**Product**
A three-pole moulded case circuit breaker, 250 A, for switchboard builders. It protects a three-phase feeder and isolates it by hand. A worn unit is replaced whole.

**Why**
Builders need a fixed-setting breaker that drops into boards already drilled for this size.

**Ratings (IEC 60947-2)**
- 400 V AC, 50 Hz; 250 A continuously at 40 °C ambient, indoors from −5 °C
- Breaks 35 kA; withstands 8 kV impulse
- Holds at 1.05 times rated current, trips at 1.3 times; trips at once from about 2,500 A

**Use**
- Up is ON, down is OFF, with a clear tripped position between
- Contact speed must not depend on the hand
- Must trip even if the handle is held at ON
- Handle must not rest at OFF if a contact has welded
- Front button trips it without current
- At most 100 N to switch or reset; handle stands 150 N

**Fits existing boards**
- Four M4 panel screws at 35 x 126 mm, fitted from the front
- Six M8 terminals at 35 mm pitch, rows 146 mm apart, contact faces 24 mm above the panel
- Lugs or bars up to 22 mm wide and 5 mm thick
- Slide-in phase barriers between terminals

**Size**
- At most 120 wide, 185 high and 125 mm deep, handle included throughout its swing
- At most 2.0 kg
- Two accessories under the front, each 25 x 35 x 14 mm

**Volume and cost**
- 100,000 a year
- A middle-priced product: cost matters, but not ahead of breaking a fault

**Maker**
A moulding and sheet-metal stamping firm. Assembly is by hand at benches. Silver-tungsten contact material is not available to it.

---

**Three poles between fixed terminals**

The board fixes most of the plan. Three poles at 35 mm pitch give a case 107 mm wide, and terminal rows 146 mm apart give one 165 mm high. What I can still choose is what lies between the rows, in about 116 mm between the gas screens.

I first consider breaking each pole at two places. That halves the arc's work per gap, but each pole then needs two arc chutes about 28 mm long. With 71 mm for the mechanism that makes 127 mm, so something must be stacked, at a cost in depth and pieces. I choose one break per pole: chute at the line end, mechanism over the middle pole, overload release at the load end. Gas leaves at the line end, away from the hand.

The case is bulk moulding compound (BMC), a thermoset. A thermoplastic would creep where it carries terminals beside copper and heaters that I expect to run near 105 °C. Compression moulding at this volume asks for about 1 degree of draft and pockets that open one way. So the case splits at 44 mm from the panel into a base and a main cover, joined by lapped walls. At the split the arc chambers are 28.6 mm wide, which leaves 6.4 mm of wall between poles. A polycarbonate face cover closes the front over two accessory pockets of 28 x 40 x 16 mm.

**Carrying 250 A and parting it**

The copper line strap is 18 x 4 mm: 250 / 72 = 3.5 A/mm². It doubles back under the fixed tip, so that current in the strap runs against current in the arm and a large fault throws the arm open before the mechanism moves. Arms fixed rigidly to a common bar would have to wait for it. Each arm therefore has its own pin and spring in a moulded crossbar. A BMC shield covers the loop and props the tip.

Without silver-tungsten I use sintered silver-nickel tips. They are brazed on, 8 mm long and 2 mm thick.

The contact spring has a rate of 58 N/mm and is compressed 1.8 mm, so it gives 104.4 N. It acts 10.8 mm from the arm's pin and the tip 55 mm from it: 104.4 x 10.8 / 55 = 20.5 N. The arm gives way 3.3 degrees, or 3.2 mm at the tip, which leaves travel for wear. Open, the tips stand 18.3 mm apart. Nine nickel-plated steel plates per pole, with 2 mm gaps, split and cool the arc. They are staked into vulcanised fibre cheeks.

**Speed that the hand cannot set**

A lever that drives the crossbar directly is cheaper, but a slow hand would then draw a slow arc. I use a toggle with two springs that cross dead centre. In switching, the handle only moves the springs' upper ends; past centre, the toggle snaps.

Each main spring has 10 coils of 1.9 mm wire, about 22 N/mm, stretched 5.1 mm at ON: roughly 115 N. The contacts load the crossbar with 3 x 20.5 x 51 = 3,140 N mm. At a lever of 18.2 mm that is 172 N in the lower links.

The upper links hang from a cradle held by a latch. They stop about 13 degrees short of straight, on sleeves round the cradle's own pivot, so the springs always urge the cradle to trip. The latch holds about 127 N. When it lets go, the cradle swings 17 degrees to a stop pin. That pin also kicks a cam on the upper links, which folds the knee even with the handle held.

The yoke's pivot lies behind the knee when a tip is welded, so the springs then pull the handle back to ON.

Cradle, latch and links are stamped from 16MnCr5 and case hardened, because they slide under load. The frame sides and the handle yoke are plain stamped DC01, zinc plated. Of the mechanism, only the plastic handle and button reach the outside, so its floating steel can't be touched.

**Knowing when to trip**

An electronic release can be adjusted, but it needs current transformers and a board that must power itself. The settings here are fixed, so heat and magnetism do the work.

A brass heater of 14 x 2.5 mm carries each pole's current. At an estimated 74 µΩ it gives 250² x 0.000074 = 4.6 W. A riveted bimetal carries a calibration screw, which crosses a 0.7 mm gap and pushes a common trip bar. A steel yoke round the heater pulls an armature against a spring, and its striker hits the same bar. So any pole opens all three, and so does the button.

**Terminals and panel**

M8 nuts lie in hexagonal traps under 22 x 4 mm pads. A 20 mm bolt fills the nut through a 5 mm bar: 3.6 of washers + 5 + 4 + 6.8 = 19.4 mm. Bolts, nuts, washers, screws, the releases' rivets, arm pins and braid are bought in standard sizes. The pads are screwed from behind, with the heads 11.4 mm deep under a glued fibre sheet. The panel screws sit in wells reached from the front.

**Order on the bench**

1. Braze tips and heaters, weld braids, rivet the releases and stake the chutes.
2. Build cradle, links, yoke, latch and trip bar between the frame sides, greasing each pivot.
3. Hook the arms into the crossbar over their springs, grease its journals and eye, add the mechanism and rivet the lower links to the crossbar's eye.
4. Put nuts, line straps and chutes into the base, lower the works in, screw from the rear and glue on the back sheet.
5. Fit the screens, then calibrate and lock each bimetal screw from the load end, above the base's rim.
6. Set the handle to OFF and fit main cover, button, face cover and terminal bolts.

**Check against the brief**

- Size: met. 107 x 165 mm against 120 x 185; depth is 110 mm at ON and 112 mm as the handle passes upright, against 125.
- Mass: missed. 2.1 kg against 2.0. The channels are already cored out, and I won't thin the walls between poles to save 0.1 kg. Will the buyer take 2.1 kg? I need the answer before tooling.
- Panel holes: met, four of 4.5 mm at 35 x 126 mm.
- Terminals: met, 35 mm pitch, rows 2 x 73 = 146 mm apart, faces 20 + 4 = 24 mm up.
- Lugs: met, 22 mm enters a 22.7 mm trench; the bolt sum above covers 5 mm.
- Barrier grooves: met, one 5 mm deep between neighbouring terminals.
- Accessory room: met, 28 x 40 x 16 mm against 25 x 35 x 14.
- 250 A at 40 °C, and use down to −5 °C: to be tested.
- Overload: to be tested. At 1.3 times rated current I estimate 4.0 mm at the screw, at 1.05 times 2.7 mm. Gap and latch need 0.7 + 21 x tan 5° = 2.5 mm, plus what the bimetal yields under load. Holding at 1.05 depends on that yield and on calibration. Before release I must work out the yield, and what the drift of 0.035 mm per kelvin of ambient does to both limits.
- 2,500 A release, 35 kA, 8 kV and isolation when open: to be tested.
- Handle positions: to be tested. By geometry, tripped stands 14.6 degrees from ON and OFF 28.
- Contact speed: set by the springs, to be confirmed on samples.
- Trip with the handle held: to be tested. The kick keeps the crossbar only about 20 of its 25.5 degrees open until the handle is let go.
- Welded contact: to be tested. I estimate 450 N mm toward ON against 210 of friction. No lug blocks the handle.
- Button: met by geometry. It frees the latch after about 1.7 of its 3 mm of travel.
- Hand force: to be tested; I estimate 26 N to switch and 70 N to reset.
- 150 N on the handle: to be tested. I get 23 MPa in the knob's pegs and about 72 MPa in the yoke's studs, but the yoke's 1.5 mm web, which twists between knob and legs, is the weak place. Its stress is still to be worked out, and the web thickened if it would yield.
- Cost: not costed, nor are the bench hours for 100,000 a year.

These weak spots stay open:

- With all pivot play taken up, contact force falls to about 17 N, below the 20 N I want. Closer pivots or a stronger contact spring must restore it.
- At a friction of 0.15 the springs have no reserve through the last of the closing stroke, so every pivot of the mechanism is greased in steps 2 and 3. Grease alone is no margin: the new main springs must bring one.
- The main springs' hooks work at their limit. If one breaks, a fault may not be cleared, so the need for a margin there is missed. I still have to work out wire, coils and hooks that give more than 115 N at ON in the 10.8 mm between links and yoke.
- An arm that is blown open comes within about 4 mm of the floating steel mechanism. An arc could jump across and jam it. Insulation must part the two, and that need is missed. The crossbar's eye swings through the same gap, so the insulation's shape and fixing are still to be worked out.
- With arms blown open, a bridge 17 mm wide below the crossbar's eye would see some 84 MPa, which is high for BMC. Mine is 22 mm wide: 84 x 17 / 22 = 65 MPa, if the load spreads over the width. A break could let contacts close on the fault, so I must check this section against the BMC's strength, thicken it if it falls short, and then run fault tests.

The new main springs, the insulation and the cure for the contact force are not in the model below yet. Release waits for them, and for fault and endurance tests of changed samples.

design.py (build123d, millimetres) builds the pieces and their assembly, and ends with product, the parts list, where each made piece names the folder of its shop programs. Its other words: bodies: what moves as one, the first standing still; joins: how the copies of a body hold; joints: a tree, each at 0 in the pose drawn; stops: copies that meet at the end of a range; loops: pins that close a linkage; followers: pushed along until they touch; springs: their two ends; order: each copy with the way it comes from, and how far; show: about six seconds of the product at work; stands: false if it is held, hung or bolted down; mounted: what a wall, door or bench holds; set: formed after fitting; slings: cloth or cord fast to two bodies; yearly: how many are made in a year; spec: the ratings, loads, sizes and flows of such a product; tools: tool points with their payload. Part 1 of 2:

FILE: design.py
"""Three-pole thermal-magnetic moulded case circuit breaker, 250 A, standing at ON.

Pieces are built in the breaker's own axes: x across the poles, y toward the line
terminals, z out from the mounting face. Points of the mechanism are (y, z).
"""
from math import acos, atan2, copysign, cos, degrees, dist, radians, sin, tan

from build123d import *


# Case
WIDTH, LENGTH, PITCH, DRAFT = 107, 165, 35, 1
POLES = (-PITCH, 0, PITCH)
SIDES = (-1, 1)
FLOOR, BASE_TOP, DECK, SHOULDER, FACE, SURROUND_TOP = 3, 44, 72, 82, 86, 91.5  # depths
WALL = 2.2
FACE_L, SURROUND, SLOT, PANEL = 101.5, (22.5, 51), (14.5, 39), (38.5, 58.5)
BAY_W, BAY_Y, BAY_R = 19.7, 61.3, 3.5  # terminal bays of the covers, at the base's rim
GROOVE_MOUTH, GROOVE_W, GROOVE_DEPTH = 3, 4.8, 5  # dovetails for phase barriers
MOUNT, MOUNT_D, WELL_D = (35, 126), 4.5, 8.8  # panel fixing: ISO 7045 M4 on ISO 7092 washers, ISO 273 medium holes
COVER_SCREWS, FACE_SCREWS = (35, 142), (97.5, 109)
OBLONG_W, NOTCH_W, NOTCH_Z = 9.6, 7.6, 75.5
BUTTON, BUTTON_D = (-23.5, -36), 5.6

# Inside the case
CHANNEL_W, CHAMBER_W, CHANNEL_Y, TRENCH_W = 25.2, 28.6, 55.3, 23.5
WORKS, WORKS_Y, WORKS_Z = (39, 71), -14, 32.5
BARRIER_Y, BARRIER_T, ARM_SLOT = WORKS_Y + WORKS[1] / 2, 3.8, 9
LIP_W, LIP_H, LIP_Y = 1.7, 3, 49
SCREEN_W, SCREEN_T, SCREEN_Y, SCREEN_Z, SCREEN_GROOVE, VENT = 25.2, 1, 58.3, 26, (26.2, 2), (19, 14)
REAR_SEAT, MOUTH_W, SHUT_OFF, BACK_SHEET_T = 14.6, 25.2, 3, 0.5

# Terminals: bolt M8, for lugs to 22 wide with an 8.4 hole
TERMINAL_Y, PAD_W, PAD_END = 73, 22, 82
PAD_Z, STRAP_T, STRAP_W, STRAP_R = 20, 4, 18, 3.4
PAD_SCREWS = (15, 127)
PAD_TOP = PAD_Z + STRAP_T
WASHER_T, SPRING_WASHER_T, LOCK_WASHER_T, NUT_T = 1.6, 2, 0.8, 6.8
BOLT_L = 20  # fills the nut through a lug or bar up to 5 thick

# Contacts and arc chutes
TIP_Y, TIP_Z, TIP_L, TIP_T = 40, 24, 8, 2
LOOP_Y, RUNNER_Y, DROP_Y = TIP_Y - 10, TIP_Y + 8, 53
ARM_T, ARM_PIVOT, ARM_BACK, ARM_HEEL, ARM_NOSE, ARM_PIN = 6, (-15, 23), 13, (-11.6, 34), (28, 34), (3, 16)
WIPE = 3.3  # degrees of the arm in the crossbar; the pivots' play takes a third of it
CONTACT_SPRING_Y = -4.2
BRAID_W, BRAID_T = 14, 7
CHUTE_Y, CHUTE_Z, CHEEK_T = (27, CHANNEL_Y), (22.5, 60), 1.5
SPLITTERS, SPLITTER_PITCH, SPLITTER_Z, SPLITTER_W = 9, 3.5, 27.25, 22.6
TAB_W, TAB_YS = 2.6, (-3, 8.8)  # every other plate is turned over, which staggers the holes in the cheeks
CHUTE_MID = sum(CHUTE_Y) / 2

# Toggle mechanism
SHEET, BEND_R, LINK_T, LEVER_T, FRAME_T, PIN_D, TENON_D = 1.5, 1, 1.2, 2, 2, 4, 3
PLAY, PIVOT_PLAY, END_PLAY = 0.15, 0.1, 0.35  # a side in mouldings, across greased pivots, a side at sawn spacers
CROSSBAR, DRIVE, KNEE, HIP = (-11, 30), (6.8, 35.5), (1.1, 45.4), (-4.4, 64)  # the knee stops short of straight
CRADLE, STOP, ANCHOR, LATCH = (11.6, 50), (10.9, 60), (4.5, 75.7), (-26, 50)
YOKE = (-4.3, 47)  # behind the knee even with a tip welded, so that the springs then return the handle to ON
CROSSBAR_R, CARRIER_W, BRIDGE_W = 6, 23.8, 22
UPPER_X, LOWER_X, SPRING_X, YOKE_X, FRAME_X = 1.75, 3.1, 9.1, 14.5, 16.2
STUD_D, SLEEVE_D, HIP_D, HOOK_D, ANCHOR_HEAD = 5, 8, 3.8, 3.4, (5.6, 1.6)
FOOT_X, FOOT_YS, FOOT_Z, FOOT_W = 13, (-26, 16.5), 40, 8
LOBE_R, HORN_R, STEP, HOOK_LAP = 2.5, 1.8, (-22, 57.5), 1.3
OPENING, TRIP, OVERTRAVEL, KICK = 25.5, 17, 2, 15.5  # turns of crossbar, cradle (out, and past its latch), kicked links
KICK_FLANK = 120  # direction of the upper links' straight cam flank
UNLATCH, RELATCH = 9, 1.5  # turns of the latch: out, and back past its catch
TRIPPED, OFF, RESET = 14.6, 28, 30.2  # turns of the handle from ON
KNOB_LEAN, KNOB_TOP, YOKE_TOP, SKIRT_R, SKIRT_W = 18, 65.2, 35.3, 42, 17.4
YOKE_WEB, PEGS = 17, (11.4, 10.6)

# Release
HEATER_Y, HEATER_T, HEATER_W, HEATER_Z = -52, 2.5, 14, (3.3, 40)  # brass: 74 micro-ohm, 4.6 W at 250 A
BIMETAL_Y, BIMETAL_T, RIVET_ZS, ADJUSTER_Z = HEATER_Y + HEATER_T, 1, (15, 19.5), 61
BIMETAL_BEND, ADJUSTER_GAP = 5.5, 0.7  # degrees at 1.3 times the rated current (0.035 mm/K); gap as calibrated cold
MAGNET_T, MAGNET_W, MAGNET_GAP, POLE_Y, POLE_Z = 3, 23, 20, -46.7, (19, 26)
ARMATURE, ARMATURE_T, ARMATURE_PIN, RIVET_HOLE = (-46.5, 10.5), 4, (3, 23), 2.1
HINGE_T, HINGE_FACE, HINGE_PEG = 0.8, POLE_Y + ARMATURE_T - ARMATURE[0], (5.7, 3.4, 0.45)  # above the pin, diameter, height
TRIP_BAR, TRIP_BAR_R, PADDLE_T, RELEASE = (-42, 40), 3.5, 2.5, 18
CATCH_Z, CATCH_LAP, LATCH_WEB, LATCH_PEG = LATCH[1], 0.8, 7.5, (4.2, 0.85)
LATCH_FACE, LATCH_SPRING_Z = STEP[0] + HOOK_LAP - SHEET, STEP[1] + LATCH_WEB / 2
STEM, STEM_GUIDE, TEST_LEVER, BUTTON_TRAVEL = (-25.2, -34), 53.5, 11, 3

# Springs: wire, outside, active coils, free length, fitted length
MAIN_SPRING = (1.9, 10.3, 10, 28.8, dist(KNEE, ANCHOR) + HOOK_D)  # inside half loops; 115 N each at ON, 36 N tripped
CONTACT_SPRING = (2, 10, 5.5, 22.1, 20.3)  # ground, preset, gauged by load: 13 N at the tips as they touch, 20 N closed
ARMATURE_SPRING = (0.55, 5, 5.5, 12.5, 6.7)  # gauged by load: holds back the pull of 2,000 A, yields to that of 3,000 A
LATCH_SPRING = (0.4, 5.5, 10, 24.5, LATCH_FACE - TRIP_BAR[0] - PADDLE_T / 2)
BUTTON_SPRING = (0.45, 6, 6, 14, 10.3)


def polar(start, length, angle):
    return (start[0] + length * cos(radians(angle)), start[1] + length * sin(radians(angle)))


def heading(start, end):
    return degrees(atan2(end[1] - start[1], end[0] - start[0]))


def turned(point, centre, angle):
    return polar(centre, dist(centre, point), heading(centre, point) + angle)


def elbow(start, first, end, second):
    """Where two bars from start and end meet, clockwise of the line between these."""
    span = dist(start, end)
    corner = degrees(acos((first**2 + span**2 - second**2) / (2 * first * span)))
    return polar(start, first, heading(start, end) - corner)


def folded(cradle):
    """The upper links' angle on the cradle with the contacts fully open."""
    hip = turned(HIP, CRADLE, cradle)
    knee = elbow(hip, dist(HIP, KNEE), turned(DRIVE, CROSSBAR, OPENING), dist(KNEE, DRIVE))
    return heading(hip, knee) - heading(HIP, KNEE) - cradle


def opened(point):
    """Where a point of a contact arm lies with the contacts fully open."""
    return turned(turned(point, ARM_PIVOT, -WIPE), CROSSBAR, OPENING)


def outline(corners, radius=0):
    """A polygon; a corner's third number is its own radius."""
    with BuildSketch(mode=Mode.PRIVATE) as sketch:
        points = [c[:2] for c in corners]
        area = sum(a[0] * b[1] - a[1] * b[0] for a, b in zip(points, points[1:] + points[:1]))
        Polygon(*(points if area > 0 else points[::-1]), align=None)
        for x, y, r, *_ in [(*c, radius) for c in corners]:
            if r:
                fillet(sketch.vertices().sort_by_distance((x, y, 0))[0], r)
    return sketch.sketch


def symmetric(half):
    return half + [(-x, *rest) for x, *rest in reversed(half) if x]


def strip(points, thickness, radius):
    """The section of a bent strip, from its middle line and inside radius."""
    with BuildSketch(mode=Mode.PRIVATE) as sketch:
        with BuildLine(mode=Mode.PRIVATE) as middle:
            FilletPolyline(*points, radius=radius + thickness / 2)
        across = [polar(points[0], s * thickness / 2, heading(*points[:2]) + 90) for s in SIDES]
        add(Shell.sweep(Edge.make_line(*across), middle.wire()).faces())
    return sketch.sketch


def drafted(places, size, start, end, mode=Mode.SUBTRACT, radius=0.7, draft=DRAFT):
    """Pockets or ribs that narrow from the level start to the level end."""
    with BuildSketch(Plane.XY.offset(start), mode=Mode.PRIVATE) as sketch, Locations(*places):
        if radius:
            RectangleRounded(*size, radius + abs(end - start) * tan(radians(draft)))
        else:
            Rectangle(*size)
    taper(sketch.sketch, end - start, mode, draft)


def lanes(xs, width, ys, start, end, mode=Mode.SUBTRACT, radius=0, draft=DRAFT):
    """Drafted pockets or ribs at each x, between two y."""
    drafted([(x, sum(ys) / 2) for x in xs], (width, ys[1] - ys[0]), start, end, mode, radius, draft)


def cored(places, diameter, start, end, mode=Mode.SUBTRACT, draft=DRAFT):
    """Round holes or bosses that narrow from the level start to the level end."""
    with BuildSketch(Plane.XY.offset(start), mode=Mode.PRIVATE) as sketch:
        with Locations(*places):
            Circle(diameter / 2)
    taper(sketch.sketch, end - start, mode, draft)


def taper(sketch, height, mode=Mode.ADD, angle=DRAFT):
    """Extrudes a level sketch up or down, with draft."""
    with BuildPart(mode=Mode.PRIVATE) as prisms:
        extrude(sketch, height, dir=(0, 0, 1))
    neutral = Plane.XY.offset(sketch.vertices()[0].Z)
    add([prism.draft(prism.faces().filter_by(lambda f: abs(f.normal_at().Z) < 0.5), neutral, copysign(angle, height))
         for prism in prisms.solids()] if angle else prisms.part, mode=mode)


def parted(half, level, draft=DRAFT):
    """Drafts both flanks of the piece in hand, up and down from a parting level."""
    narrow = half - 21 * tan(radians(draft))
    with BuildSketch(Plane.XZ, mode=Mode.PRIVATE) as section:
        add(outline(symmetric([(narrow, level - 21), (half, level), (narrow, level + 21)])))
    extrude(section.sketch, 40, both=True, mode=Mode.INTERSECT)


def four(spacing, x=0):
    return [(x + i * spacing[0] / 2, j * spacing[1] / 2) for j in SIDES for i in SIDES]


def pair(x, *ys):
    return [(s * x, y) for s in SIDES for y in ys]


def poles(*ys):
    return [(x, y) for y in ys for x in POLES]


def cross_holes(*holes):
    """Holes along x: (centre, diameter)."""
    for centre, diameter in holes:
        with Locations((0, *centre)):
            Cylinder(diameter / 2, WIDTH, rotation=(0, 90, 0), mode=Mode.SUBTRACT)


def spring_peg(face, thickness, z, diameter, height):
    """Half sheared toward -y from the sheet whose rear lies at face."""
    for start, mode in ((face, Mode.ADD), (face + thickness, Mode.SUBTRACT)):
        with Locations((0, start - height / 2, z)):
            Cylinder(diameter / 2, height, rotation=(90, 0, 0), mode=mode)


def round_piece(profile):
    """A piece about z, from (diameter, z) points."""
    with BuildPart() as piece:
        with BuildSketch(Plane.XZ):
            add(outline([(0, profile[0][1]), *[(d / 2, z) for d, z in profile], (0, profile[-1][1])]))
        revolve(axis=Axis.Z)
    return piece.part


def double_ended(half):
    return round_piece([(d, -z) for d, z in reversed(half)] + half)


# ---------------------------------------------------------------- case
MIDDLE, OUTER = [(0, 0)], (-PITCH, PITCH)
TERMINALS = poles(-TERMINAL_Y, TERMINAL_Y)
PAD_HOLES = [p for x in POLES for p in four(PAD_SCREWS, x)]
FEET = pair(FOOT_X, *FOOT_YS)


def case_plan(bays):
    """The case at the base's rim: barrier grooves and, in the covers, terminal bays."""
    end, root = LENGTH / 2, LENGTH / 2 - GROOVE_DEPTH
    flank = [(PITCH / 2 - GROOVE_MOUTH / 2 + 0.2, end, 1.1), (PITCH / 2 - GROOVE_W / 2, root, 0.2)]
    half = ([(BAY_W / 2, BAY_Y, BAY_R), (BAY_W / 2, end, 1.3)] if bays else []) + flank
    pole = [(-x, y, r) for x, y, r in reversed(half)] + half
    top = [(-WIDTH / 2, root, 1.3), *[(p + x, y, r) for p in POLES for x, y, r in pole], (WIDTH / 2, root, 1.3)]
    return outline(top + [(x, -y, r) for x, y, r in reversed(top)]).moved(Pos(Z=BASE_TOP))


def lap_joint(play, height, mode):
    """Tongues on both sides of the outer poles, stepped round the mechanism and the arc chambers."""
    for x, ys in (((WORKS[0] + LIP_W) / 2, (-LIP_Y - play, CHUTE_Y[0] - 1 + play)),
                  (PITCH - (CHAMBER_W + LIP_W) / 2, (BARRIER_Y + 2 - play, LIP_Y + play))):
        lanes([p + s * (PITCH - x) for p in OUTER for s in SIDES], LIP_W + 2 * play, ys, BASE_TOP, BASE_TOP + height, mode)


def back_plan(play=0):
    """The insulating sheet, with a tongue under each terminal."""
    half, root, end = 12.8 + play, 56 + play, 80 + play
    top = [(p + x, y) for p in POLES for x, y in ((-half, root), (-half, end), (half, end), (half, root))][1:-1]
    return outline(top + [(x, -y) for x, y in reversed(top)], 1.5)


def make_base():
    lever = turned((TRIP_BAR[0] + TEST_LEVER, TRIP_BAR[1] + 1), TRIP_BAR, -RELEASE)
    rest = [turned((POLE_Y + ARMATURE_T, z), ARMATURE, -MAGNET_GAP) for z in (ARMATURE[1], POLE_Z[1])]
    rim, (rear, front) = BASE_TOP + LIP_H, FOOT_YS
    with BuildPart() as base:
        taper(case_plan(bays=False), -BASE_TOP)
        drafted(poles(-PAD_END, PAD_END), (MOUTH_W, 26), BASE_TOP, PAD_Z, radius=0, draft=SHUT_OFF)
        drafted(poles(-62, 62), (TRENCH_W, 22), rim, PAD_Z, radius=0)
        # pole channels, arc chambers behind slotted barriers, screen grooves
        lap_joint(0, LIP_H, Mode.ADD)
        drafted(poles(-55, 55), (TRENCH_W, 9), rim, PAD_Z - 3, radius=0)
        lanes(POLES, TRENCH_W, (-58, 0), rim, FLOOR)
        lanes(POLES, TRENCH_W, (BARRIER_Y + BARRIER_T, 56.5), rim, FLOOR)
        lanes(POLES, CHANNEL_W, (-CHANNEL_Y, BARRIER_Y), rim, FLOOR)
        lanes(POLES, CHAMBER_W, CHUTE_Y, rim, CHUTE_Z[0])
        lanes(POLES, ARM_SLOT, (0, CHUTE_MID), rim, 10)
        drafted(poles(-SCREEN_Y, SCREEN_Y), SCREEN_GROOVE, BASE_TOP, SCREEN_Z, radius=0)
        # room for the mechanism, pillars and a recess that locates its frame
        drafted([(0, WORKS_Y)], WORKS, rim, WORKS_Z, radius=0)
        lanes([0], WORKS[0], (rear, front), rim, FLOOR)
        drafted(pair(14.3, front + 0.5), (12, 11), FLOOR, FOOT_Z, Mode.ADD, radius=0)
        drafted(pair(14.3, rear), (12, 12.6), FLOOR, FOOT_Z + FRAME_T, Mode.ADD, radius=0)
        drafted([(0, rear)], (WORKS[0], FOOT_W + 0.4), rim, FOOT_Z, radius=0)
        # non-magnetic rests for the armatures, stop of the trip bar, seats of the crossbar
        with BuildPart():
            drafted([(x + s * 11.2, -38) for x in POLES for s in SIDES], (4.8, 7), FLOOR, POLE_Z[1] - 2.5, Mode.ADD, radius=0)
            with BuildSketch(Plane.YZ):
                add(outline([*rest, (POLE_Y, POLE_Z[1])]))
            extrude(amount=WIDTH, both=True, mode=Mode.SUBTRACT)
        drafted([(-23.8, lever[0] - 1)], (4.8, 7), FLOOR, lever[1], Mode.ADD, radius=0)
        with BuildSketch(*[Plane.YZ.offset(s * PITCH / 2) for s in SIDES]):
            for centre, r in ((CROSSBAR, CROSSBAR_R + PLAY), (TRIP_BAR, TRIP_BAR_R + 0.5)):
                with Locations(centre):
                    Circle(r)
                    add(outline(symmetric([(r, 0), (r + 0.35, 20)])))
        extrude(amount=6, both=True, mode=Mode.SUBTRACT)
        # nut traps, wells for the rear screws and the recess of their cover
        with BuildSketch(Plane.XY.offset(PAD_Z), mode=Mode.PRIVATE) as nut_traps, Locations(*TERMINALS):
            RegularPolygon(6.75, 6, major_radius=False)
        taper(nut_traps.sketch, -NUT_T - 0.2, Mode.SUBTRACT)
        drafted(poles(-69.5, 69.5), (TRENCH_W, 19), 0, 8.5)
        cored(TERMINALS, 14, 8.5, 4, Mode.ADD)
        cored(TERMINALS, 9, PAD_Z, 6.6)
        cored(PAD_HOLES + FEET, 6.9, 0, REAR_SEAT)
        cored(PAD_HOLES, 3.7, PAD_Z, REAR_SEAT)
        cored(FEET, 4.2, FOOT_Z, REAR_SEAT, draft=0.6)
        taper(back_plan(0.3), BACK_SHEET_T + 0.1, Mode.SUBTRACT, 0)
        cored(four(MOUNT), WELL_D, BASE_TOP, REAR_SEAT, draft=0.55)
        cored(four(MOUNT), MOUNT_D, REAR_SEAT, 0, draft=-DRAFT)
        cored(four(COVER_SCREWS), 3.2, BASE_TOP, BASE_TOP - 11.5, draft=0)
    return base.part


def make_back_sheet():
    with BuildPart() as sheet:
        extrude(back_plan(), BACK_SHEET_T, dir=(0, 0, 1))
    return sheet.part


def make_main_cover():
    roof, trap = DECK - 2.5, CHUTE_Z[1] + 0.3
    with BuildPart() as cover:
        taper(case_plan(bays=True), DECK - BASE_TOP)
        # pole channels; arc chambers, shut toward the mechanism and vented at the line end
        lanes(POLES, TRENCH_W, (-CHANNEL_Y, BARRIER_Y), BASE_TOP, roof)
        lanes(POLES, CHAMBER_W, CHUTE_Y, BASE_TOP, roof)
        drafted(poles(CHUTE_MID + 3), (CHAMBER_W + 1, 3), roof, trap, Mode.ADD, radius=0)
        drafted(poles(SCREEN_Y), SCREEN_GROOVE, BASE_TOP, trap, radius=0)
        drafted(poles(SCREEN_Y), (VENT[0], 14), BASE_TOP, BASE_TOP + VENT[1], radius=0, draft=SHUT_OFF)
        with BuildPart(mode=Mode.SUBTRACT):  # the arms stop at the ends of these slots, switched off or blown open
            lanes(POLES, ARM_SLOT, (BARRIER_Y - 1, CHUTE_Y[0] + 1), BASE_TOP, trap, Mode.ADD)
            split(bisect_by=Plane(Pos(0, *opened(ARM_NOSE)) * Rot(X=OPENING - WIPE)), keep=Keep.BOTTOM)
        # room for the mechanism; the handle's skirt ends in a blind pocket over the arc chamber
        drafted([(0, WORKS_Y)], WORKS, BASE_TOP, roof, radius=0)
        lanes([0], WORKS[0], (LATCH[0], BARRIER_Y), BASE_TOP, DECK)
        lanes([0], SKIRT_W + 2, (-40, 0), roof, DECK)
        lanes([0], SKIRT_W + 6, (BARRIER_Y + 1, 38.5), roof, trap, Mode.ADD)
        lanes([0], SKIRT_W + 2, (BARRIER_Y + 3.5, 35.5), DECK, trap + 1.8, radius=0.7)
        # lap joint, tongues over the crossbar, accessory pockets and the button's guide
        lap_joint(PLAY, LIP_H + 0.4, Mode.SUBTRACT)
        drafted(pair(WORKS[0] / 2 + 1.45, CROSSBAR[0]), (2.7, 2 * CROSSBAR_R),
                BASE_TOP + LIP_H + 1, CROSSBAR[1] + CROSSBAR_R + 0.3, Mode.ADD, radius=0)
        drafted(pair(PITCH, -6), (CHANNEL_W + 2, 45), roof, STEM_GUIDE, Mode.ADD)
        drafted(pair(PITCH, -6), (28, 40), DECK, STEM_GUIDE + 2.5, radius=2)
        drafted([(STEM[0] + 0.5, STEM[1] + 1.5)], (9, 11), roof, STEM_GUIDE, Mode.ADD)
        cored([STEM], 4.1, DECK, STEM_GUIDE, draft=0.6)
        cored(four(FACE_SCREWS), 7.6, roof, trap, Mode.ADD)
        cored(four(FACE_SCREWS), 2.9, DECK, trap + 1.5, draft=0)
        cored(four(MOUNT), WELL_D, BASE_TOP, DECK, draft=0.55)
        cored(four(COVER_SCREWS), 4.9, BASE_TOP, DECK, draft=0.55)
    return cover.part


def make_face_cover():
    def width(z):
        return WIDTH - 2 * (z - BASE_TOP) * tan(radians(DRAFT))

    with BuildPart() as cover:
        taper(case_plan(bays=True), SHOULDER - BASE_TOP)
        split(bisect_by=Plane.XY.offset(DECK))
        drafted(MIDDLE, (width(SHOULDER), FACE_L), SHOULDER, FACE, Mode.ADD, radius=0)
        fillet(cover.edges().group_by(Axis.Z)[-1], 0.8)
        drafted(MIDDLE, SURROUND, FACE, SURROUND_TOP, Mode.ADD, radius=1)
        fillet(cover.edges().group_by(Axis.Z)[-1], 0.7)
        drafted(pair((SURROUND[0] + PANEL[0] + 1) / 2, 0), PANEL, FACE, FACE - 0.5, radius=0.3)  # rating panels
        with BuildSketch(Plane.XY.offset(SHOULDER), mode=Mode.PRIVATE) as oblongs:
            with GridLocations(PITCH, (MOUNT[1] + COVER_SCREWS[1]) / 2, 2, 2):
                SlotCenterToCenter((COVER_SCREWS[1] - MOUNT[1]) / 2 - 0.6, OBLONG_W, rotation=90)
        taper(oblongs.sketch, DECK - SHOULDER, Mode.SUBTRACT)
        with BuildSketch(Plane.XY.offset(SHOULDER), mode=Mode.PRIVATE) as notches:
            with GridLocations(FACE_SCREWS[0] + 10, FACE_L + NOTCH_W, 2, 2):
                SlotCenterToCenter(10, NOTCH_W)
        taper(notches.sketch, NOTCH_Z - SHOULDER, Mode.SUBTRACT)
        # hollow back
        drafted(MIDDLE, (width(DECK) - 2 * WALL, FACE_L - 2 * WALL), DECK, FACE - WALL)
        with BuildSketch(Plane.XY.offset(DECK), mode=Mode.PRIVATE) as hollows:
            quarter = [(12, 58.6), (14.5, 56.2), (20.5, 56.2), (23, 58.6), (43, 58.6)]
            add(outline(symmetric(quarter + [(x, -y) for x, y in reversed(quarter)]), 1))
            with Locations(*four((FACE_SCREWS[0] + 0.4, 135))):
                RectangleRounded(3.2, 14, 1)
        taper(hollows.sketch, SHOULDER - WALL - DECK, Mode.SUBTRACT)
        drafted(MIDDLE, (SKIRT_W + 1, SURROUND[1] - 2 * WALL), FACE - WALL, SURROUND_TOP - 2, radius=0)
        drafted([(0, s * (SLOT[1] + 1.6) / 2) for s in SIDES], (SKIRT_W + 2, 1.6),
                SURROUND_TOP - 2, SHOULDER, Mode.ADD, radius=0)
        with Locations((0, *YOKE)):  # the slot's end walls follow the handle's skirt
            Cylinder(SKIRT_R + 0.4, SKIRT_W + 0.7, rotation=(0, 90, 0), mode=Mode.SUBTRACT)
        drafted(MIDDLE, SLOT, SURROUND_TOP - 2, SURROUND_TOP, radius=0)
        cored(four(FACE_SCREWS), 4.1, DECK, NOTCH_Z)
        cored([BUTTON], BUTTON_D + 0.5, FACE - WALL, FACE)
    return cover.part


def make_handle(staked=True):
    """About the yoke's pivot, the knob along z."""
    with BuildPart() as handle:
        with BuildSketch(Plane.XY.offset(SKIRT_R - 2)):
            RectangleRounded(13.2, 11.2, 1.5)
        with BuildSketch(Plane.XY.offset(KNOB_TOP)):
            RectangleRounded(12, 8, 1.5)
        loft()
        fillet(handle.edges().group_by(Axis.Z)[-1], 1)
        with BuildSketch(Plane.YZ):  # skirt
            Circle(SKIRT_R)
            Circle(SKIRT_R - 2, mode=Mode.SUBTRACT)
            add(outline([(0, 0), polar((0, 0), 70, 43.5), polar((0, 0), 70, 133)]), mode=Mode.INTERSECT)
        extrude(amount=SKIRT_W / 2, both=True)
        with BuildPart():  # saddle, side ribs and bosses
            drafted(pair(SKIRT_W / 2 - 1.1, 0), (1.8, 60), SKIRT_R, YOKE_TOP, Mode.ADD, radius=0)
            drafted(MIDDLE, (SKIRT_W - 0.4, 9), SKIRT_R, YOKE_TOP, Mode.ADD, radius=0)
            cored(four(PEGS), 4.2, SKIRT_R, YOKE_TOP, Mode.ADD)
            Cylinder(SKIRT_R - 1, SKIRT_W, rotation=(0, 90, 0), mode=Mode.INTERSECT)
        peg = round_piece([(TENON_D, 0), *riveted_end(SHEET, staked, head=1.1)])
        with Locations(*[Pos(*p, YOKE_TOP) * Rot(X=180) for p in four(PEGS)]):  # hot staked
            add(peg)
        drafted(MIDDLE, (7.6, 4.6), YOKE_TOP, KNOB_TOP - 2.5)  # core
        drafted(MIDDLE, (LEVER_T + 1.5, YOKE_WEB), YOKE_TOP, YOKE_TOP + 1.5, radius=0)  # clears the horn
    return handle.part


def make_button():
    collar, (x, y) = FACE - WALL, (STEM[0] - BUTTON[0], STEM[1] - BUTTON[1])
    with BuildPart() as button:
        cored(MIDDLE, BUTTON_D, collar, FACE + 1.8, Mode.ADD)
        fillet(button.edges().group_by(Axis.Z)[-1], 1)
        drafted([(x / 2, y / 2)], (9.5, 9.5), collar, collar - 1.5, Mode.ADD, radius=3)  # collar and stem
        cored([(x, y)], 4.8, collar - 1.5, DECK + BUTTON_TRAVEL, Mode.ADD, draft=0.6)
        cored([(x, y)], 3.7, DECK + BUTTON_TRAVEL, TRIP_BAR[1] + TRIP_BAR_R + 0.9, Mode.ADD, draft=0.6)
        fillet(button.edges().group_by(Axis.Z)[0], 1.3)
    return button.part


# ---------------------------------------------------------------- current path
def terminal_pad(end):
    """Bolt hole, tapped fixing holes and corner notches of the pad at that end."""
    cored([(0, end * TERMINAL_Y)], 8.5, PAD_Z, PAD_TOP, draft=0)
    cored([p for p in four(PAD_SCREWS) if p[1] * end > 0], 3, PAD_Z, PAD_TOP, draft=0)
    drafted(pair(PAD_W / 2, end * PAD_END), (4, 4.4), PAD_Z, PAD_TOP, radius=0.8, draft=0)


def make_line_strap():
    pad, low, top = PAD_Z + STRAP_T / 2, FLOOR + STRAP_T / 2, TIP_Z - TIP_T - STRAP_T / 2
    with BuildPart() as strap:
        with BuildSketch(Plane.YZ):  # doubles back under the tip; its end runs the arc to the splitters
            add(strip([(PAD_END, pad), (DROP_Y, pad), (DROP_Y, low), (LOOP_Y, low), (LOOP_Y, top), (RUNNER_Y, top)],
                      STRAP_T, STRAP_R))
        extrude(amount=PAD_W / 2, both=True)
        with BuildSketch():
            add(outline(symmetric([(STRAP_W / 2, 0), (STRAP_W / 2, 60), (PAD_W / 2, 61), (PAD_W / 2, PAD_END)])))
        extrude(amount=PAD_TOP, mode=Mode.INTERSECT)
        terminal_pad(1)
    return strap.part


def make_loop_shield():
    """Slides onto the line strap from the side: a hood over the loop, and a prop under the fixed tip."""
    top, back, side, wall = TIP_Z - TIP_T, LOOP_Y - STRAP_T / 2, STRAP_W / 2 + PLAY, 1.6
    out, low, high = PLAY + wall / 2, FLOOR + STRAP_T + 0.05, top - STRAP_T - 0.05
    with BuildPart() as shield:  # moulded along z, which lies across the pole
        taper(strip([(back - out, low), (back - out, top + out), (TIP_Y - TIP_L / 2 - 0.4, top + out)],
                    wall, STRAP_R + STRAP_T + PLAY), 2 * side + wall, angle=0.55)
        taper(outline([(back + STRAP_T + PLAY, low), (RUNNER_Y - 2, low, 1), (RUNNER_Y - 2, high, 1),
                       (back + STRAP_T + PLAY, high)], STRAP_R), 2 * side, angle=0.55)
        taper(outline([(back - PLAY - wall, low), (RUNNER_Y - 2, low), (RUNNER_Y - 2, top + PLAY + wall),
                       (back - PLAY - wall, top + PLAY + wall, STRAP_R + STRAP_T + PLAY + wall)]), -wall)
    return shield.part


def make_load_plate():
    pad, leg = PAD_Z + STRAP_T / 2, HEATER_Y - STRAP_T / 2
    with BuildPart() as plate:
        with BuildSketch(Plane.YZ):
            add(strip([(-PAD_END, pad), (leg, pad), (leg, HEATER_Z[1])], STRAP_T, 5.5))
        extrude(amount=PAD_W / 2, both=True)
        terminal_pad(-1)
    return plate.part


def make_heater():
    leg, foot = HEATER_Y + HEATER_T / 2, HEATER_Z[0] + HEATER_T / 2
    with BuildPart() as heater:
        with BuildSketch(Plane.YZ):
            add(strip([(leg, HEATER_Z[1]), (leg, foot), (-33, foot)], HEATER_T, HEATER_T))
        extrude(amount=HEATER_W / 2, both=True)
        rivet_holes()
        with Locations((0, leg, HEATER_Z[1] - 5)):  # pilot hole
            Cylinder(1.6, 2 * HEATER_T, rotation=(90, 0, 0), mode=Mode.SUBTRACT)
    return heater.part


def rivet_holes():
    with Locations(*[(0, HEATER_Y, z) for z in RIVET_ZS]):
        Cylinder(RIVET_HOLE / 2, 10, rotation=(90, 0, 0), mode=Mode.SUBTRACT)


def make_braid():
    """Ends close to the crossbar's axis, where the arm moves least."""
    low, high = HEATER_Z[0] + HEATER_T + BRAID_T / 2, CROSSBAR[1]
    with BuildPart() as braid:
        with BuildSketch(Plane.YZ):
            add(strip([(ARM_HEEL[0] - 1, high), (-26, high), (-27.5, low), (-40, low)], BRAID_T, 5))
        extrude(amount=BRAID_W / 2, both=True)
        with Locations((0, *ARM_PIVOT)):  # the compacted end straddles the arm's heel
            Box(ARM_T, 12, 30, mode=Mode.SUBTRACT)
    return braid.part


def make_contact_arm():
    under, nose, belly = TIP_Z + TIP_T, TIP_Y + TIP_L / 2 + 0.5, ARM_BACK - 8.5
    (heel, z), rear = ARM_HEEL, ARM_PIVOT[0] - 6
    with BuildPart() as arm:
        with BuildSketch(Plane.YZ):
            add(outline([(rear, belly, 9), (8, belly, 14), (31.9, under, 5), (nose, under, 0.5), (nose, under + 4, 3),
                         (TIP_Y - 1, ARM_NOSE[1], 3), (*ARM_NOSE, 3), (4.7, ARM_BACK, 5), (heel, ARM_BACK, 2),
                         (heel, z + 1, 1), (rear, z + 1, 4)]))
        extrude(amount=ARM_T / 2, both=True)
        cross_holes((ARM_PIVOT, ARM_PIN[0] - 0.03))
    return arm.part


def make_tip(width):
    with BuildPart() as tip:
        Box(width, TIP_L, TIP_T, align=(Align.CENTER, Align.CENTER, Align.MAX))
        chamfer(tip.edges().group_by(Axis.Z)[-1], 0.4)
    return tip.part


def make_fixed_tip():
    return make_tip(TIP_L)


def make_moving_tip():
    return make_tip(ARM_T)


# ---------------------------------------------------------------- arc chute
def make_splitter_plate(staked=True):
    edge, outside = SPLITTER_W / 2, SPLITTER_W / 2 + CHEEK_T
    head_w, head_h = (TAB_W + 1.2, 0.7) if staked else (TAB_W, 1)
    with BuildPart() as plate:
        with BuildSketch():
            add(outline(symmetric([(0, 8, 1.5), (4.7, 4.5, 3), (6.5, -13), (edge, -13), (edge, 12)]), 1))
            with Locations(*[(s * (edge + outside) / 2, s * y) for s in SIDES for y in TAB_YS]):
                Rectangle(CHEEK_T, TAB_W)
            with Locations(*[(s * (outside + head_h / 2), s * y) for s in SIDES for y in TAB_YS]):
                Rectangle(head_h, head_w)
        extrude(amount=SHEET / 2, both=True)
    return plate.part


def make_chute_cheek():
    with BuildPart() as cheek:
        with BuildSketch(Plane.YZ):
            with Locations((0, sum(CHUTE_Z) / 2)):
                RectangleRounded(CHUTE_Y[1] - CHUTE_Y[0] - 1.2, CHUTE_Z[1] - CHUTE_Z[0], 1)
            with Locations(*[((-1) ** i * y, SPLITTER_Z + i * SPLITTER_PITCH) for i in range(SPLITTERS) for y in TAB_YS]):
                Circle(1.55, mode=Mode.SUBTRACT)
        extrude(amount=CHEEK_T / 2, both=True)
    return cheek.part


def make_end_shield(top=BASE_TOP - 0.3):
    with BuildPart() as shield:
        with BuildSketch():
            RectangleRounded(SCREEN_W, top - SCREEN_Z, 1, align=(Align.CENTER, Align.MIN))
        extrude(amount=SCREEN_T / 2, both=True)
    return shield.part


def make_vent_screen():
    with BuildPart() as screen:
        add(make_end_shield(CHUTE_Z[1]))
        with Locations((0, (CHUTE_Z[1] - SCREEN_Z) / 2)), GridLocations(7.4, 7.8, 3, 4):
            Hole(2.15)
    return screen.part


# ---------------------------------------------------------------- mechanism
def arm_pocket():
    """Open to the top and the rear, so that an arm is hooked in with its pin; the contact spring keeps it seated."""
    heel, r, (y, z) = turned(ARM_HEEL, ARM_PIVOT, -WIPE), (ARM_PIN[0] + PLAY) / 2, ARM_PIVOT
    with BuildPart(mode=Mode.PRIVATE) as pocket:
        with BuildSketch(Plane.YZ):
            add(outline([(-60, z + 1.2), (y - r - 0.05, z + 1.2), (y - r, z), (y + r, z), (y + r + 0.05, z + 1.2),
                         (heel[0] - 0.5, z + 1.2), (heel[0] + 0.5, 2 * heel[1] - z - 1.2), (-60, 2 * heel[1] - z - 1.2)]))
            with Locations(ARM_PIVOT):
                Circle(r)
        extrude(amount=CARRIER_W, both=True)
        lanes([0], ARM_PIN[1] + 3, (-70, 0), z + 23, z - 2, Mode.INTERSECT, draft=SHUT_OFF)
    return pocket.part


def make_crossbar():
    (y, z), seat = CROSSBAR, ARM_BACK + CONTACT_SPRING[4]
    with BuildPart() as carrier:
        with BuildSketch(Plane.YZ):
            add(outline([(-19, 18.5, 3), (-8, 12, 3), (2.3, 12, 2), (2.7, z), (2.6, seat), (-0.8, seat + 2.6, 2),
                         (-19, seat + 2.6, 4), (-19.2, z)]))
        extrude(amount=CARRIER_W, both=True)
        parted(CARRIER_W / 2, z)
        add(arm_pocket(), mode=Mode.SUBTRACT)
        lanes([0], ARM_T + 0.8, (-30, 10), 12, 27.5)
        cored([(0, CONTACT_SPRING_Y)], CONTACT_SPRING[1] + 1.1, 12, seat)
    with BuildPart() as eye:  # for the lower links
        with BuildSketch(Plane.YZ):
            with Locations(DRIVE):
                Circle(4.2)
            add(outline([(1.5, z), (11.2, z), polar(DRIVE, 4.2, 2), polar(DRIVE, 4.2, 120), (-2, seat + 2), (1.5, seat)]))
        extrude(amount=CARRIER_W, both=True)
        parted(LOWER_X - LINK_T / 2 - END_PLAY, z)
    with BuildPart() as bridge:  # under the eye; leads the links' thrust round the spring's pocket
        with BuildSketch(Plane.YZ):
            add(outline([(1.8, 22), (6.8, 22, 2), (11.2, z), (10.7, z + 1.2), (4, z + 1.2, 2), (1.6, seat)]))
        extrude(amount=CARRIER_W, both=True)
        parted(BRIDGE_W / 2, z)
    with BuildPart() as bar:
        with Locations(*[(s * PITCH / 2, y, z) for s in SIDES]):
            Cylinder(CROSSBAR_R, PITCH - CARRIER_W + 1, rotation=(0, 90, 0))
        with Locations(*poles(0)):
            add(carrier.part)
        add([eye.part, bridge.part])
        cross_holes((DRIVE, PIN_D + 0.2))
    return bar.part


def make_frame_side(side):
    x, head, bend = side * (FRAME_X + FRAME_T / 2), ANCHOR_HEAD[0] / 2, FOOT_Z + 2 * FRAME_T
    (y, z), r, foot = TRIP_BAR, TRIP_BAR_R + PIVOT_PLAY, FOOT_Z + FRAME_T / 2
    front = FOOT_YS[1] + FOOT_W / 2

    def stop_edge(angle, way):
        centre = turned(ANCHOR, YOKE, angle)
        radial = heading(YOKE, centre)
        return [polar(polar(centre, head, radial + 90 * way), way * reach, radial) for reach in (-3.5, 3.5)]

    with BuildPart() as frame:
        with BuildSketch(Plane.YZ.offset(x)):
            add(outline([(y - r - 3, z + 3), (y - r - 3, z - 6.5, 4), (-33, z - 6.5, 3), (-33, bend), (-18, bend), (-18, 34),
                         (-4, 34), (0, bend, 2), (front, bend, 0), (front, 60, 5), (13, 77), *stop_edge(0, -1),
                         (-3, 71.5, 10), *stop_edge(RESET, 1), (-20, 77), (-31, 54, 4), (y + r, z + 7), (y + r, z, 0),
                         (y - r, z, 0), (y - r, z + 3)], 1))
            for centre, radius in ((CROSSBAR, CROSSBAR_R + 0.3), (TRIP_BAR, r)):  # cap of the one, seat of the other
                with Locations(centre):
                    Circle(radius, mode=Mode.SUBTRACT)
        extrude(amount=FRAME_T / 2, both=True)
        with BuildSketch(*[Plane.XZ.offset(-place) for place in FOOT_YS]):
            add(strip([(x, bend), (x, foot), (side * (FOOT_X - 3.5), foot)], FRAME_T, BEND_R))
        extrude(amount=FOOT_W / 2, both=True)
        cross_holes(*[(p, TENON_D + 0.1) for p in (CRADLE, STOP, LATCH, YOKE)])
        cored([(side * FOOT_X, place) for place in FOOT_YS], 3, FOOT_Z, FOOT_Z + FRAME_T, draft=0)  # M3
    return frame.part


def make_left_frame():
    return make_frame_side(-1)


def make_right_frame():
    return make_frame_side(1)


ANCHOR_IN_YOKE = polar((0, 0), dist(YOKE, ANCHOR), heading(YOKE, ANCHOR) + KNOB_LEAN)


def make_handle_yoke():
    """About its pivot, the knob along z."""
    x, top, half = YOKE_X + SHEET / 2, YOKE_TOP - SHEET / 2, YOKE_WEB / 2
    with BuildPart() as yoke:
        with BuildSketch(Plane.XZ):
            add(strip([(-x, -10), (-x, top), (x, top), (x, -10)], SHEET, BEND_R))
        extrude(amount=20, both=True)
        with BuildSketch(Plane.YZ):
            add(outline(symmetric([(5.3, -5.3), (5.3, 19), (half, 27), (half, 40, 0)]), 4))
        extrude(amount=20, both=True, mode=Mode.INTERSECT)
        cross_holes(((0, 0), STUD_D + 0.2), (ANCHOR_IN_YOKE, PIN_D + 0.1))
        cored(four(PEGS), TENON_D + 0.2, YOKE_TOP, top - SHEET, draft=0)
        with BuildSketch(Plane.XY.offset(top)), Locations((0, -half)):  # clears the tripped cradle's horn
            RectangleRounded(LEVER_T + 1.5, YOKE_WEB + 1, 0.75)
        extrude(amount=SHEET, both=True, mode=Mode.SUBTRACT)
    return yoke.part


def make_cradle():
    horn = polar(turned(ANCHOR, YOKE, OFF), PIN_D / 2 + HORN_R, 200)
    back = polar(turned(STOP, CRADLE, TRIP), STUD_D / 2, 180 + TRIP)
    face, z = STEP[0] + HOOK_LAP + 0.7, STEP[1]
    with BuildPart() as cradle:
        with BuildSketch(Plane.YZ):
            add(outline([(-25, 43.5), (-18, 43.5, 1), (-12, 55, 4), (-8, 55), (-8, z), (-25, z)]))
            with Locations(CRADLE):  # the tripped latch rides on this arc
                Circle(dist(CRADLE, STEP), mode=Mode.INTERSECT)
            add(outline([polar(CRADLE, 4.5, 225), polar(CRADLE, 4.5, 60), (*polar(back, 2.5, TRIP - 90), 2),
                         (*polar(back, 10.5, TRIP + 90), 5), (-6.5, 68.7, 4), (-10, 66.3, 2), (-13, 67, 2),
                         polar(horn, HORN_R, -12), polar(horn, HORN_R, 155), (face + 1.3, 66, 4), (face, z + 2, 1),
                         (face, 55), (-3, 55, 6)]))
            for centre, radius in ((CRADLE, 4.5), (horn, HORN_R)):
                with Locations(centre):
                    Circle(radius)
        extrude(amount=LEVER_T / 2, both=True)
        cross_holes((CRADLE, STUD_D + PIVOT_PLAY), (HIP, HIP_D + PIVOT_PLAY))
    return cradle.part


def make_latch():
    """Its web spans the frame and hooks over the cradle; its two tails stand on the catch."""
    x, web, (y, z) = FRAME_X - 0.2 - SHEET / 2, LATCH_FACE + SHEET / 2, LATCH
    heel, root, top = TRIP_BAR[0] - SHEET / 2, LATCH_FACE - 2.8, STEP[1] + LATCH_WEB
    with BuildPart() as latch:
        with BuildSketch(Plane.XY.offset(STEP[1])):
            add(strip([(-x, root), (-x, web), (x, web), (x, root)], SHEET, 2.3))
        extrude(amount=LATCH_WEB)
        with BuildSketch(*[Plane.YZ.offset(s * x) for s in SIDES]):  # above its step the tail leans, so the catch helps it up
            add(outline([(y - 4, z - 4, 3.5), (y + 4, z - 4, 3.5), (y + 4, z + 2.5, 3), (root, z + 5, 1), (root, top, 0),
                         (y - 3, top, 1), (y - 8, z + 7.5, 3), (heel - 2.5, z + 7.5, 2), (heel - 2.5, z - 2.5),
                         (heel - 0.5, z - 2.5), (heel, z, 0), (heel + CATCH_LAP, z, 0), (heel + CATCH_LAP + 0.8, z + 3.7),
                         (y - 4, z + 3, 3)], 0.5))
        extrude(amount=SHEET / 2, both=True)
        spring_peg(LATCH_FACE, SHEET, LATCH_SPRING_Z, *LATCH_PEG)
        cross_holes((LATCH, PIN_D + PIVOT_PLAY))
    return latch.part


def make_link(end, width, lobes=(), cam=()):
    with BuildPart() as link:
        with BuildSketch(Plane.YZ):
            for centre, across in [(end, width), *[(lobe, 2 * LOBE_R) for lobe in lobes]]:
                SlotCenterPoint((Vector(end) + Vector(KNEE)) / 2, centre, across)
            if cam:
                add(outline(cam, 1.5))
            for amount in (1.5, -1.5):  # rounds the inside corners
                offset(amount=amount)
        extrude(amount=LINK_T / 2, both=True)
        cross_holes((end, TENON_D + 0.1), (KNEE, PIN_D + PIVOT_PLAY))
    return link.part


def make_upper_link():
    """The lobe stops on the cradle's own pivot, and so takes no torque from it; in a trip the stop pin kicks the cam evenly."""
    end = polar(turned(turned(STOP, CRADLE, TRIP), HIP, KICK), STUD_D / 2, KICK_FLANK + 90)
    cam = [HIP, polar(end, 2.5, KICK_FLANK), polar(end, -6, KICK_FLANK), KNEE]
    return make_link(HIP, 8, [polar(CRADLE, LOBE_R + SLEEVE_D / 2, 180)], cam)


def make_lower_link():
    return make_link(DRIVE, 7.2)


def riveted_end(start, staked, head_d=4.4, head=0.8, d=TENON_D):
    """The end of a tenon from the sheet's far face on: its head, or the stock for it."""
    if staked:
        return [(d, start), (head_d, start), (head_d, start + head)]
    return [(d, start + head * (head_d / d) ** 2)]


HOOK_GROOVE = [(d, SPRING_X + s * 0.8) for d, s in ((PIN_D, -1), (HOOK_D, -1), (HOOK_D, 1), (PIN_D, 1))]


def make_frame_pin(staked=True, d=STUD_D):
    return double_ended([(d, FRAME_X), (TENON_D, FRAME_X), *riveted_end(FRAME_X + FRAME_T, staked)])


def make_latch_pin(staked=True):
    return make_frame_pin(staked, PIN_D)


def make_anchor_pin(staked=True):
    """Carries the main springs and resets the cradle; its heads stop on the frame."""
    grip, (head_d, head) = YOKE_X + SHEET, ANCHOR_HEAD
    return round_piece([(head_d, -grip - head), (head_d, -grip), (PIN_D, -grip), *[(d, -z) for d, z in reversed(HOOK_GROOVE)],
                        *HOOK_GROOVE, *riveted_end(grip, staked, *ANCHOR_HEAD, PIN_D)])


def make_knee_pin():
    return double_ended([*HOOK_GROOVE, (PIN_D, YOKE_X - 1.8), (PIN_D - 0.8, YOKE_X - 1)])


def make_yoke_stud(staked=True):
    return round_piece([(STUD_D, YOKE_X), (STUD_D, FRAME_X), (TENON_D, FRAME_X), *riveted_end(FRAME_X + FRAME_T, staked)])


def make_upper_rivet(staked=True):
    """Its shoulder keeps the links off the cradle."""
    inner = UPPER_X - LINK_T / 2
    return double_ended([(HIP_D, inner), (TENON_D, inner), *riveted_end(inner + LINK_T, staked)])


def make_lower_rivet(staked=True):
    grip = LOWER_X + LINK_T / 2
    return round_piece([(5, -grip - 1), (5, -grip), (TENON_D, -grip), *riveted_end(grip, staked, head=1)])


def make_tube(outside, bore, length):
    with BuildPart() as tube:
        with BuildSketch():
            Circle(outside / 2)
            Circle(bore / 2, mode=Mode.SUBTRACT)
        extrude(amount=length)
    return tube.part


SLEEVE = (SLEEVE_D, STUD_D + 0.2, FRAME_X - LEVER_T / 2 - END_PLAY)
BUSH = (PIN_D, TENON_D + 0.1, 2 * LOWER_X - LINK_T)


def make_sleeve():
    return make_tube(*SLEEVE)


def make_bush():
    """Keeps the riveted lower links off the crossbar's eye."""
    return make_tube(*BUSH)


def make_spring(wire, outside, coils, free, fitted):
    return make_tube(outside, outside - 2 * wire, fitted)


# ---------------------------------------------------------------- release
def make_catch():
    with BuildPart() as catch:
        with BuildSketch(Plane.XZ.offset(-TRIP_BAR[0])), Locations((0, CATCH_Z - 3)):
            RectangleRounded(2 * FRAME_X - 0.4, 6, 0.3)
        extrude(amount=SHEET / 2, both=True)
    return catch.part


def make_trip_bar():
    (y, z), d = TRIP_BAR, 2 * TRIP_BAR_R
    with BuildPart() as bar:
        with Locations(Pos(0, y, z) * Rot(Y=90)):  # shaft with two collars
            add(double_ended([(d, 23.7), (d + 4, 23.8), (d + 4, 25.4), (d, 25.5), (d, PITCH + 7)]))
        with BuildSketch(Plane.XZ.offset(-y)):  # paddles for the bimetals, fingers for the armatures
            with Locations(*[(x, 0) for x in POLES]):
                add(outline(symmetric([(5, POLE_Z[1] + 0.7), (5.5, z), (4.5, ADJUSTER_Z + 5)]), 1))
        extrude(amount=PADDLE_T / 2, both=True)
        with Locations((0, y, (z + CATCH_Z + 1.5) / 2)):  # seat of the catch
            Box(25, SHEET + 3, CATCH_Z + 1.5 - z)
        with Locations((0, y + PADDLE_T / 2, LATCH_SPRING_Z)):
            Cone(LATCH_PEG[0] / 2, 1.7, 3, rotation=(-90, 0, 0), align=(Align.CENTER, Align.CENTER, Align.MIN))
        with BuildSketch(Plane.XZ.offset(-y)), Locations((STEM[0] - 0.8, z + 1.5)):  # test lever
            Rectangle(5.4, 4.2)
        with BuildSketch(Plane.XZ.offset(-y - TEST_LEVER)), Locations((STEM[0] - 0.8, z + 2.2)):
            Rectangle(5, 2.4)
        loft()
        add(make_catch(), mode=Mode.SUBTRACT)
    return bar.part


def make_bimetal():
    with BuildPart() as bimetal:
        with BuildSketch(Plane.XZ.offset(-BIMETAL_Y)):
            add(outline(symmetric([(6, RIVET_ZS[0] - 4), (6, HEATER_Z[1]), (4.5, ADJUSTER_Z + 4.5)]), 1))
        extrude(amount=-BIMETAL_T)
        with BuildSketch(Plane.XZ.offset(-BIMETAL_Y)), Locations((0, ADJUSTER_Z)):  # drawn collar, tapped M3
            Circle(2)
        extrude(amount=-BIMETAL_T - 1)
        with Locations((0, BIMETAL_Y, ADJUSTER_Z)):
            Cylinder(1.5, 10, rotation=(90, 0, 0), mode=Mode.SUBTRACT)
        rivet_holes()
    return bimetal.part


def make_magnet_yoke():
    """Thick, with short legs, so that little flux leaks; the low poles leave room for the trip bar's long finger."""
    x, back, (y, z) = (MAGNET_W - MAGNET_T) / 2, HEATER_Y - MAGNET_T / 2, ARMATURE
    low, ear, top = FLOOR + 1, 4.6, RIVET_ZS[1] + 2.4
    with BuildPart() as yoke:
        with BuildSketch():
            add(strip([(-x, -30), (-x, back), (x, back), (x, -30)], MAGNET_T, MAGNET_T / 2))
        extrude(amount=POLE_Z[1])
        with BuildSketch(Plane.YZ):
            add(outline([(-60, low, 0), (y + ear, low, 4.5), (y + ear, z + ear, 4), (POLE_Y, z + ear), (POLE_Y, POLE_Z[1]),
                         (POLE_Y - 3.7, POLE_Z[1]), (POLE_Y - 3.7, top, 0), (-60, top, 0)], 0.8))
        extrude(amount=MAGNET_W, both=True, mode=Mode.INTERSECT)
        cross_holes((ARMATURE, ARMATURE_PIN[0] + PIVOT_PLAY))
        rivet_holes()
    return yoke.part


def make_armature():
    """About its pin, as pulled in."""
    with BuildPart() as armature:
        with BuildSketch(Plane.XZ.offset(-HINGE_FACE)), Locations((0, sum(POLE_Z) / 2 - ARMATURE[1])):
            RectangleRounded(MAGNET_W, POLE_Z[1] - POLE_Z[0], 1)
        extrude(amount=ARMATURE_T)
    return armature.part


def make_striker():
    """The armature's non-magnetic carrier, about its pin; its top edge strikes the trip bar."""
    x, web, ear = MAGNET_W / 2 - MAGNET_T - 0.3 - HINGE_T / 2, HINGE_FACE + HINGE_T / 2, 2.9
    with BuildPart() as striker:
        with BuildSketch():
            add(strip([(-x, -ear), (-x, web), (x, web), (x, -ear)], HINGE_T, HINGE_T))
        extrude(amount=ear, both=True)
        fillet(striker.edges().filter_by(Axis.X).group_by(Axis.Y)[0], 2)
        with BuildSketch(Plane.XZ.offset(-web)):
            add(outline(symmetric([(5.8, 0, 0), (5.8, POLE_Z[1] + 2.5 - ARMATURE[1])]), 0.75))
        extrude(amount=HINGE_T / 2, both=True)
        spring_peg(HINGE_FACE, HINGE_T, *HINGE_PEG)
        cross_holes(((0, 0), ARMATURE_PIN[0] + PLAY))
    return striker.part


def make_armature_pin():
    return make_pin(*ARMATURE_PIN)


# ---------------------------------------------------------------- standard parts
def make_pan_screw(d, length, head_d, head_h, point=0):
    with BuildPart() as screw:
        tip = [(0.2 * d, -length), (d, point - length)] if point else [(d, -length)]
        add(round_piece([*tip, (d, 0), (head_d, 0), (head_d, head_h)]))
        fillet(screw.edges().group_by(Axis.Z)[-1], 0.55 * head_h)
        for plane in (Plane.XZ, Plane.YZ):  # cross recess
            with BuildSketch(plane):
                add(outline(symmetric([(0.15 * d, 0.3 * head_h), (0.55 * d, head_h)])))
            extrude(amount=0.12 * d, both=True, mode=Mode.SUBTRACT)
    return screw.part

def make_socket_screw(profile, key):
    with BuildPart() as screw:
        add(round_piece(profile))
        with BuildSketch(Plane.XY.offset(profile[-1][1])):
            RegularPolygon(key / 2, 6, major_radius=False)
        extrude(amount=-0.75 * key, mode=Mode.SUBTRACT)
    return screw.part


def make_nut(d, flats, height):
    with BuildPart() as nut:
        with BuildSketch():
            RegularPolygon(flats / 2, 6, major_radius=False)
            Circle(d / 2, mode=Mode.SUBTRACT)
        extrude(amount=height)
    return nut.part


def make_pin(d, length):
    return round_piece([(d, 0), (d, length)])


def make_rivet(d, grip):
    head = [(d, 0), (1.75 * d, 0), (1.4 * d, 0.35 * d), (0.5 * d, 0.6 * d)]
    return round_piece([(across, -grip - z) for across, z in reversed(head)] + head)


# ---------------------------------------------------------------- assembly
UPRIGHT = Pos(Z=LENGTH / 2) * Rot(X=90)
ALONG_X, ALONG_Y, FLIPPED = Rot(Y=90), Rot(X=-90), Rot(X=180)
SPRING_LEAN = heading(KNEE, ANCHOR)
SPRING_ENDS = [polar(KNEE, -HOOK_D / 2, SPRING_LEAN), polar(ANCHOR, HOOK_D / 2, SPRING_LEAN)]
BIMETAL_FACE, PADDLE_FACE = BIMETAL_Y + BIMETAL_T, TRIP_BAR[0] + PADDLE_T / 2
RELEASE_GRIP, REAR_HEADS = MAGNET_T + HEATER_T + BIMETAL_T, REAR_SEAT - LOCK_WASHER_T


def at(x=0, y=0, z=0):
    return UPRIGHT * Pos(x, y, z)


def each(piece, places):
    return [place * piece for place in places]


def per_pole(piece, y=0, z=0, turn=Rot()):
    return [at(x, y, z) * turn * piece for x in POLES]


if __name__ == "__main__":
    assembly = Compound(children=[
        at() * make_base(),  # Base-1
        at(z=0.1) * make_back_sheet(),  # Back sheet-1
        at() * make_main_cover(),  # Main cover-1
        at() * make_face_cover(),  # Face cover-1
        at(0, *YOKE) * Rot(X=-KNOB_LEAN) * make_handle(),  # Handle-1
        at(*BUTTON) * make_button(),  # Button-1
        at(*STEM, DECK) * make_spring(*BUTTON_SPRING),  # Button spring-1
        *per_pole(make_line_strap()),  # Line strap
        *per_pole(make_loop_shield(), turn=Plane.YZ.offset(-STRAP_W / 2 - PLAY).location),  # Loop shield
        *per_pole(make_load_plate()),  # Load plate
        *per_pole(make_heater()),  # Heater
        *per_pole(make_braid()),  # Braid
        *per_pole(make_contact_arm()),  # Contact arm
        *per_pole(make_fixed_tip(), TIP_Y, TIP_Z),  # Fixed tip
        *per_pole(make_moving_tip(), TIP_Y, TIP_Z, FLIPPED),  # Moving tip
        *per_pole(make_spring(*CONTACT_SPRING), CONTACT_SPRING_Y, ARM_BACK),  # Contact spring
        *per_pole(make_pin(*ARM_PIN), *ARM_PIVOT, ALONG_X * Pos(Z=-ARM_PIN[1] / 2)),  # Arm pin
        *each(make_splitter_plate(), [at(x, CHUTE_MID, SPLITTER_Z + i * SPLITTER_PITCH) * Rot(Y=180 * i)
                                      for x in POLES for i in range(SPLITTERS)]),  # Splitter plate
        *each(make_chute_cheek(), [at(x + s * (SPLITTER_W + CHEEK_T) / 2, CHUTE_MID) * Rot(Z=90 - 90 * s)
                                    for x in POLES for s in SIDES]),  # Chute cheek
        *per_pole(make_vent_screen(), SCREEN_Y, SCREEN_Z, Rot(X=90)),  # Vent screen
        *per_pole(make_end_shield(), -SCREEN_Y, SCREEN_Z, Rot(X=90)),  # End shield
        at() * make_crossbar(),  # Crossbar-1
        at() * make_left_frame(),  # Left frame-1
        at() * make_right_frame(),  # Right frame-1
        *each(make_frame_pin(), [at(0, *p) * ALONG_X for p in (CRADLE, STOP)]),  # Frame pin
        at(0, *LATCH) * ALONG_X * make_latch_pin(),  # Latch pin-1
        *each(make_sleeve(), [at(s * FRAME_X, *CRADLE) * Rot(Y=-s * 90) for s in SIDES]),  # Sleeve
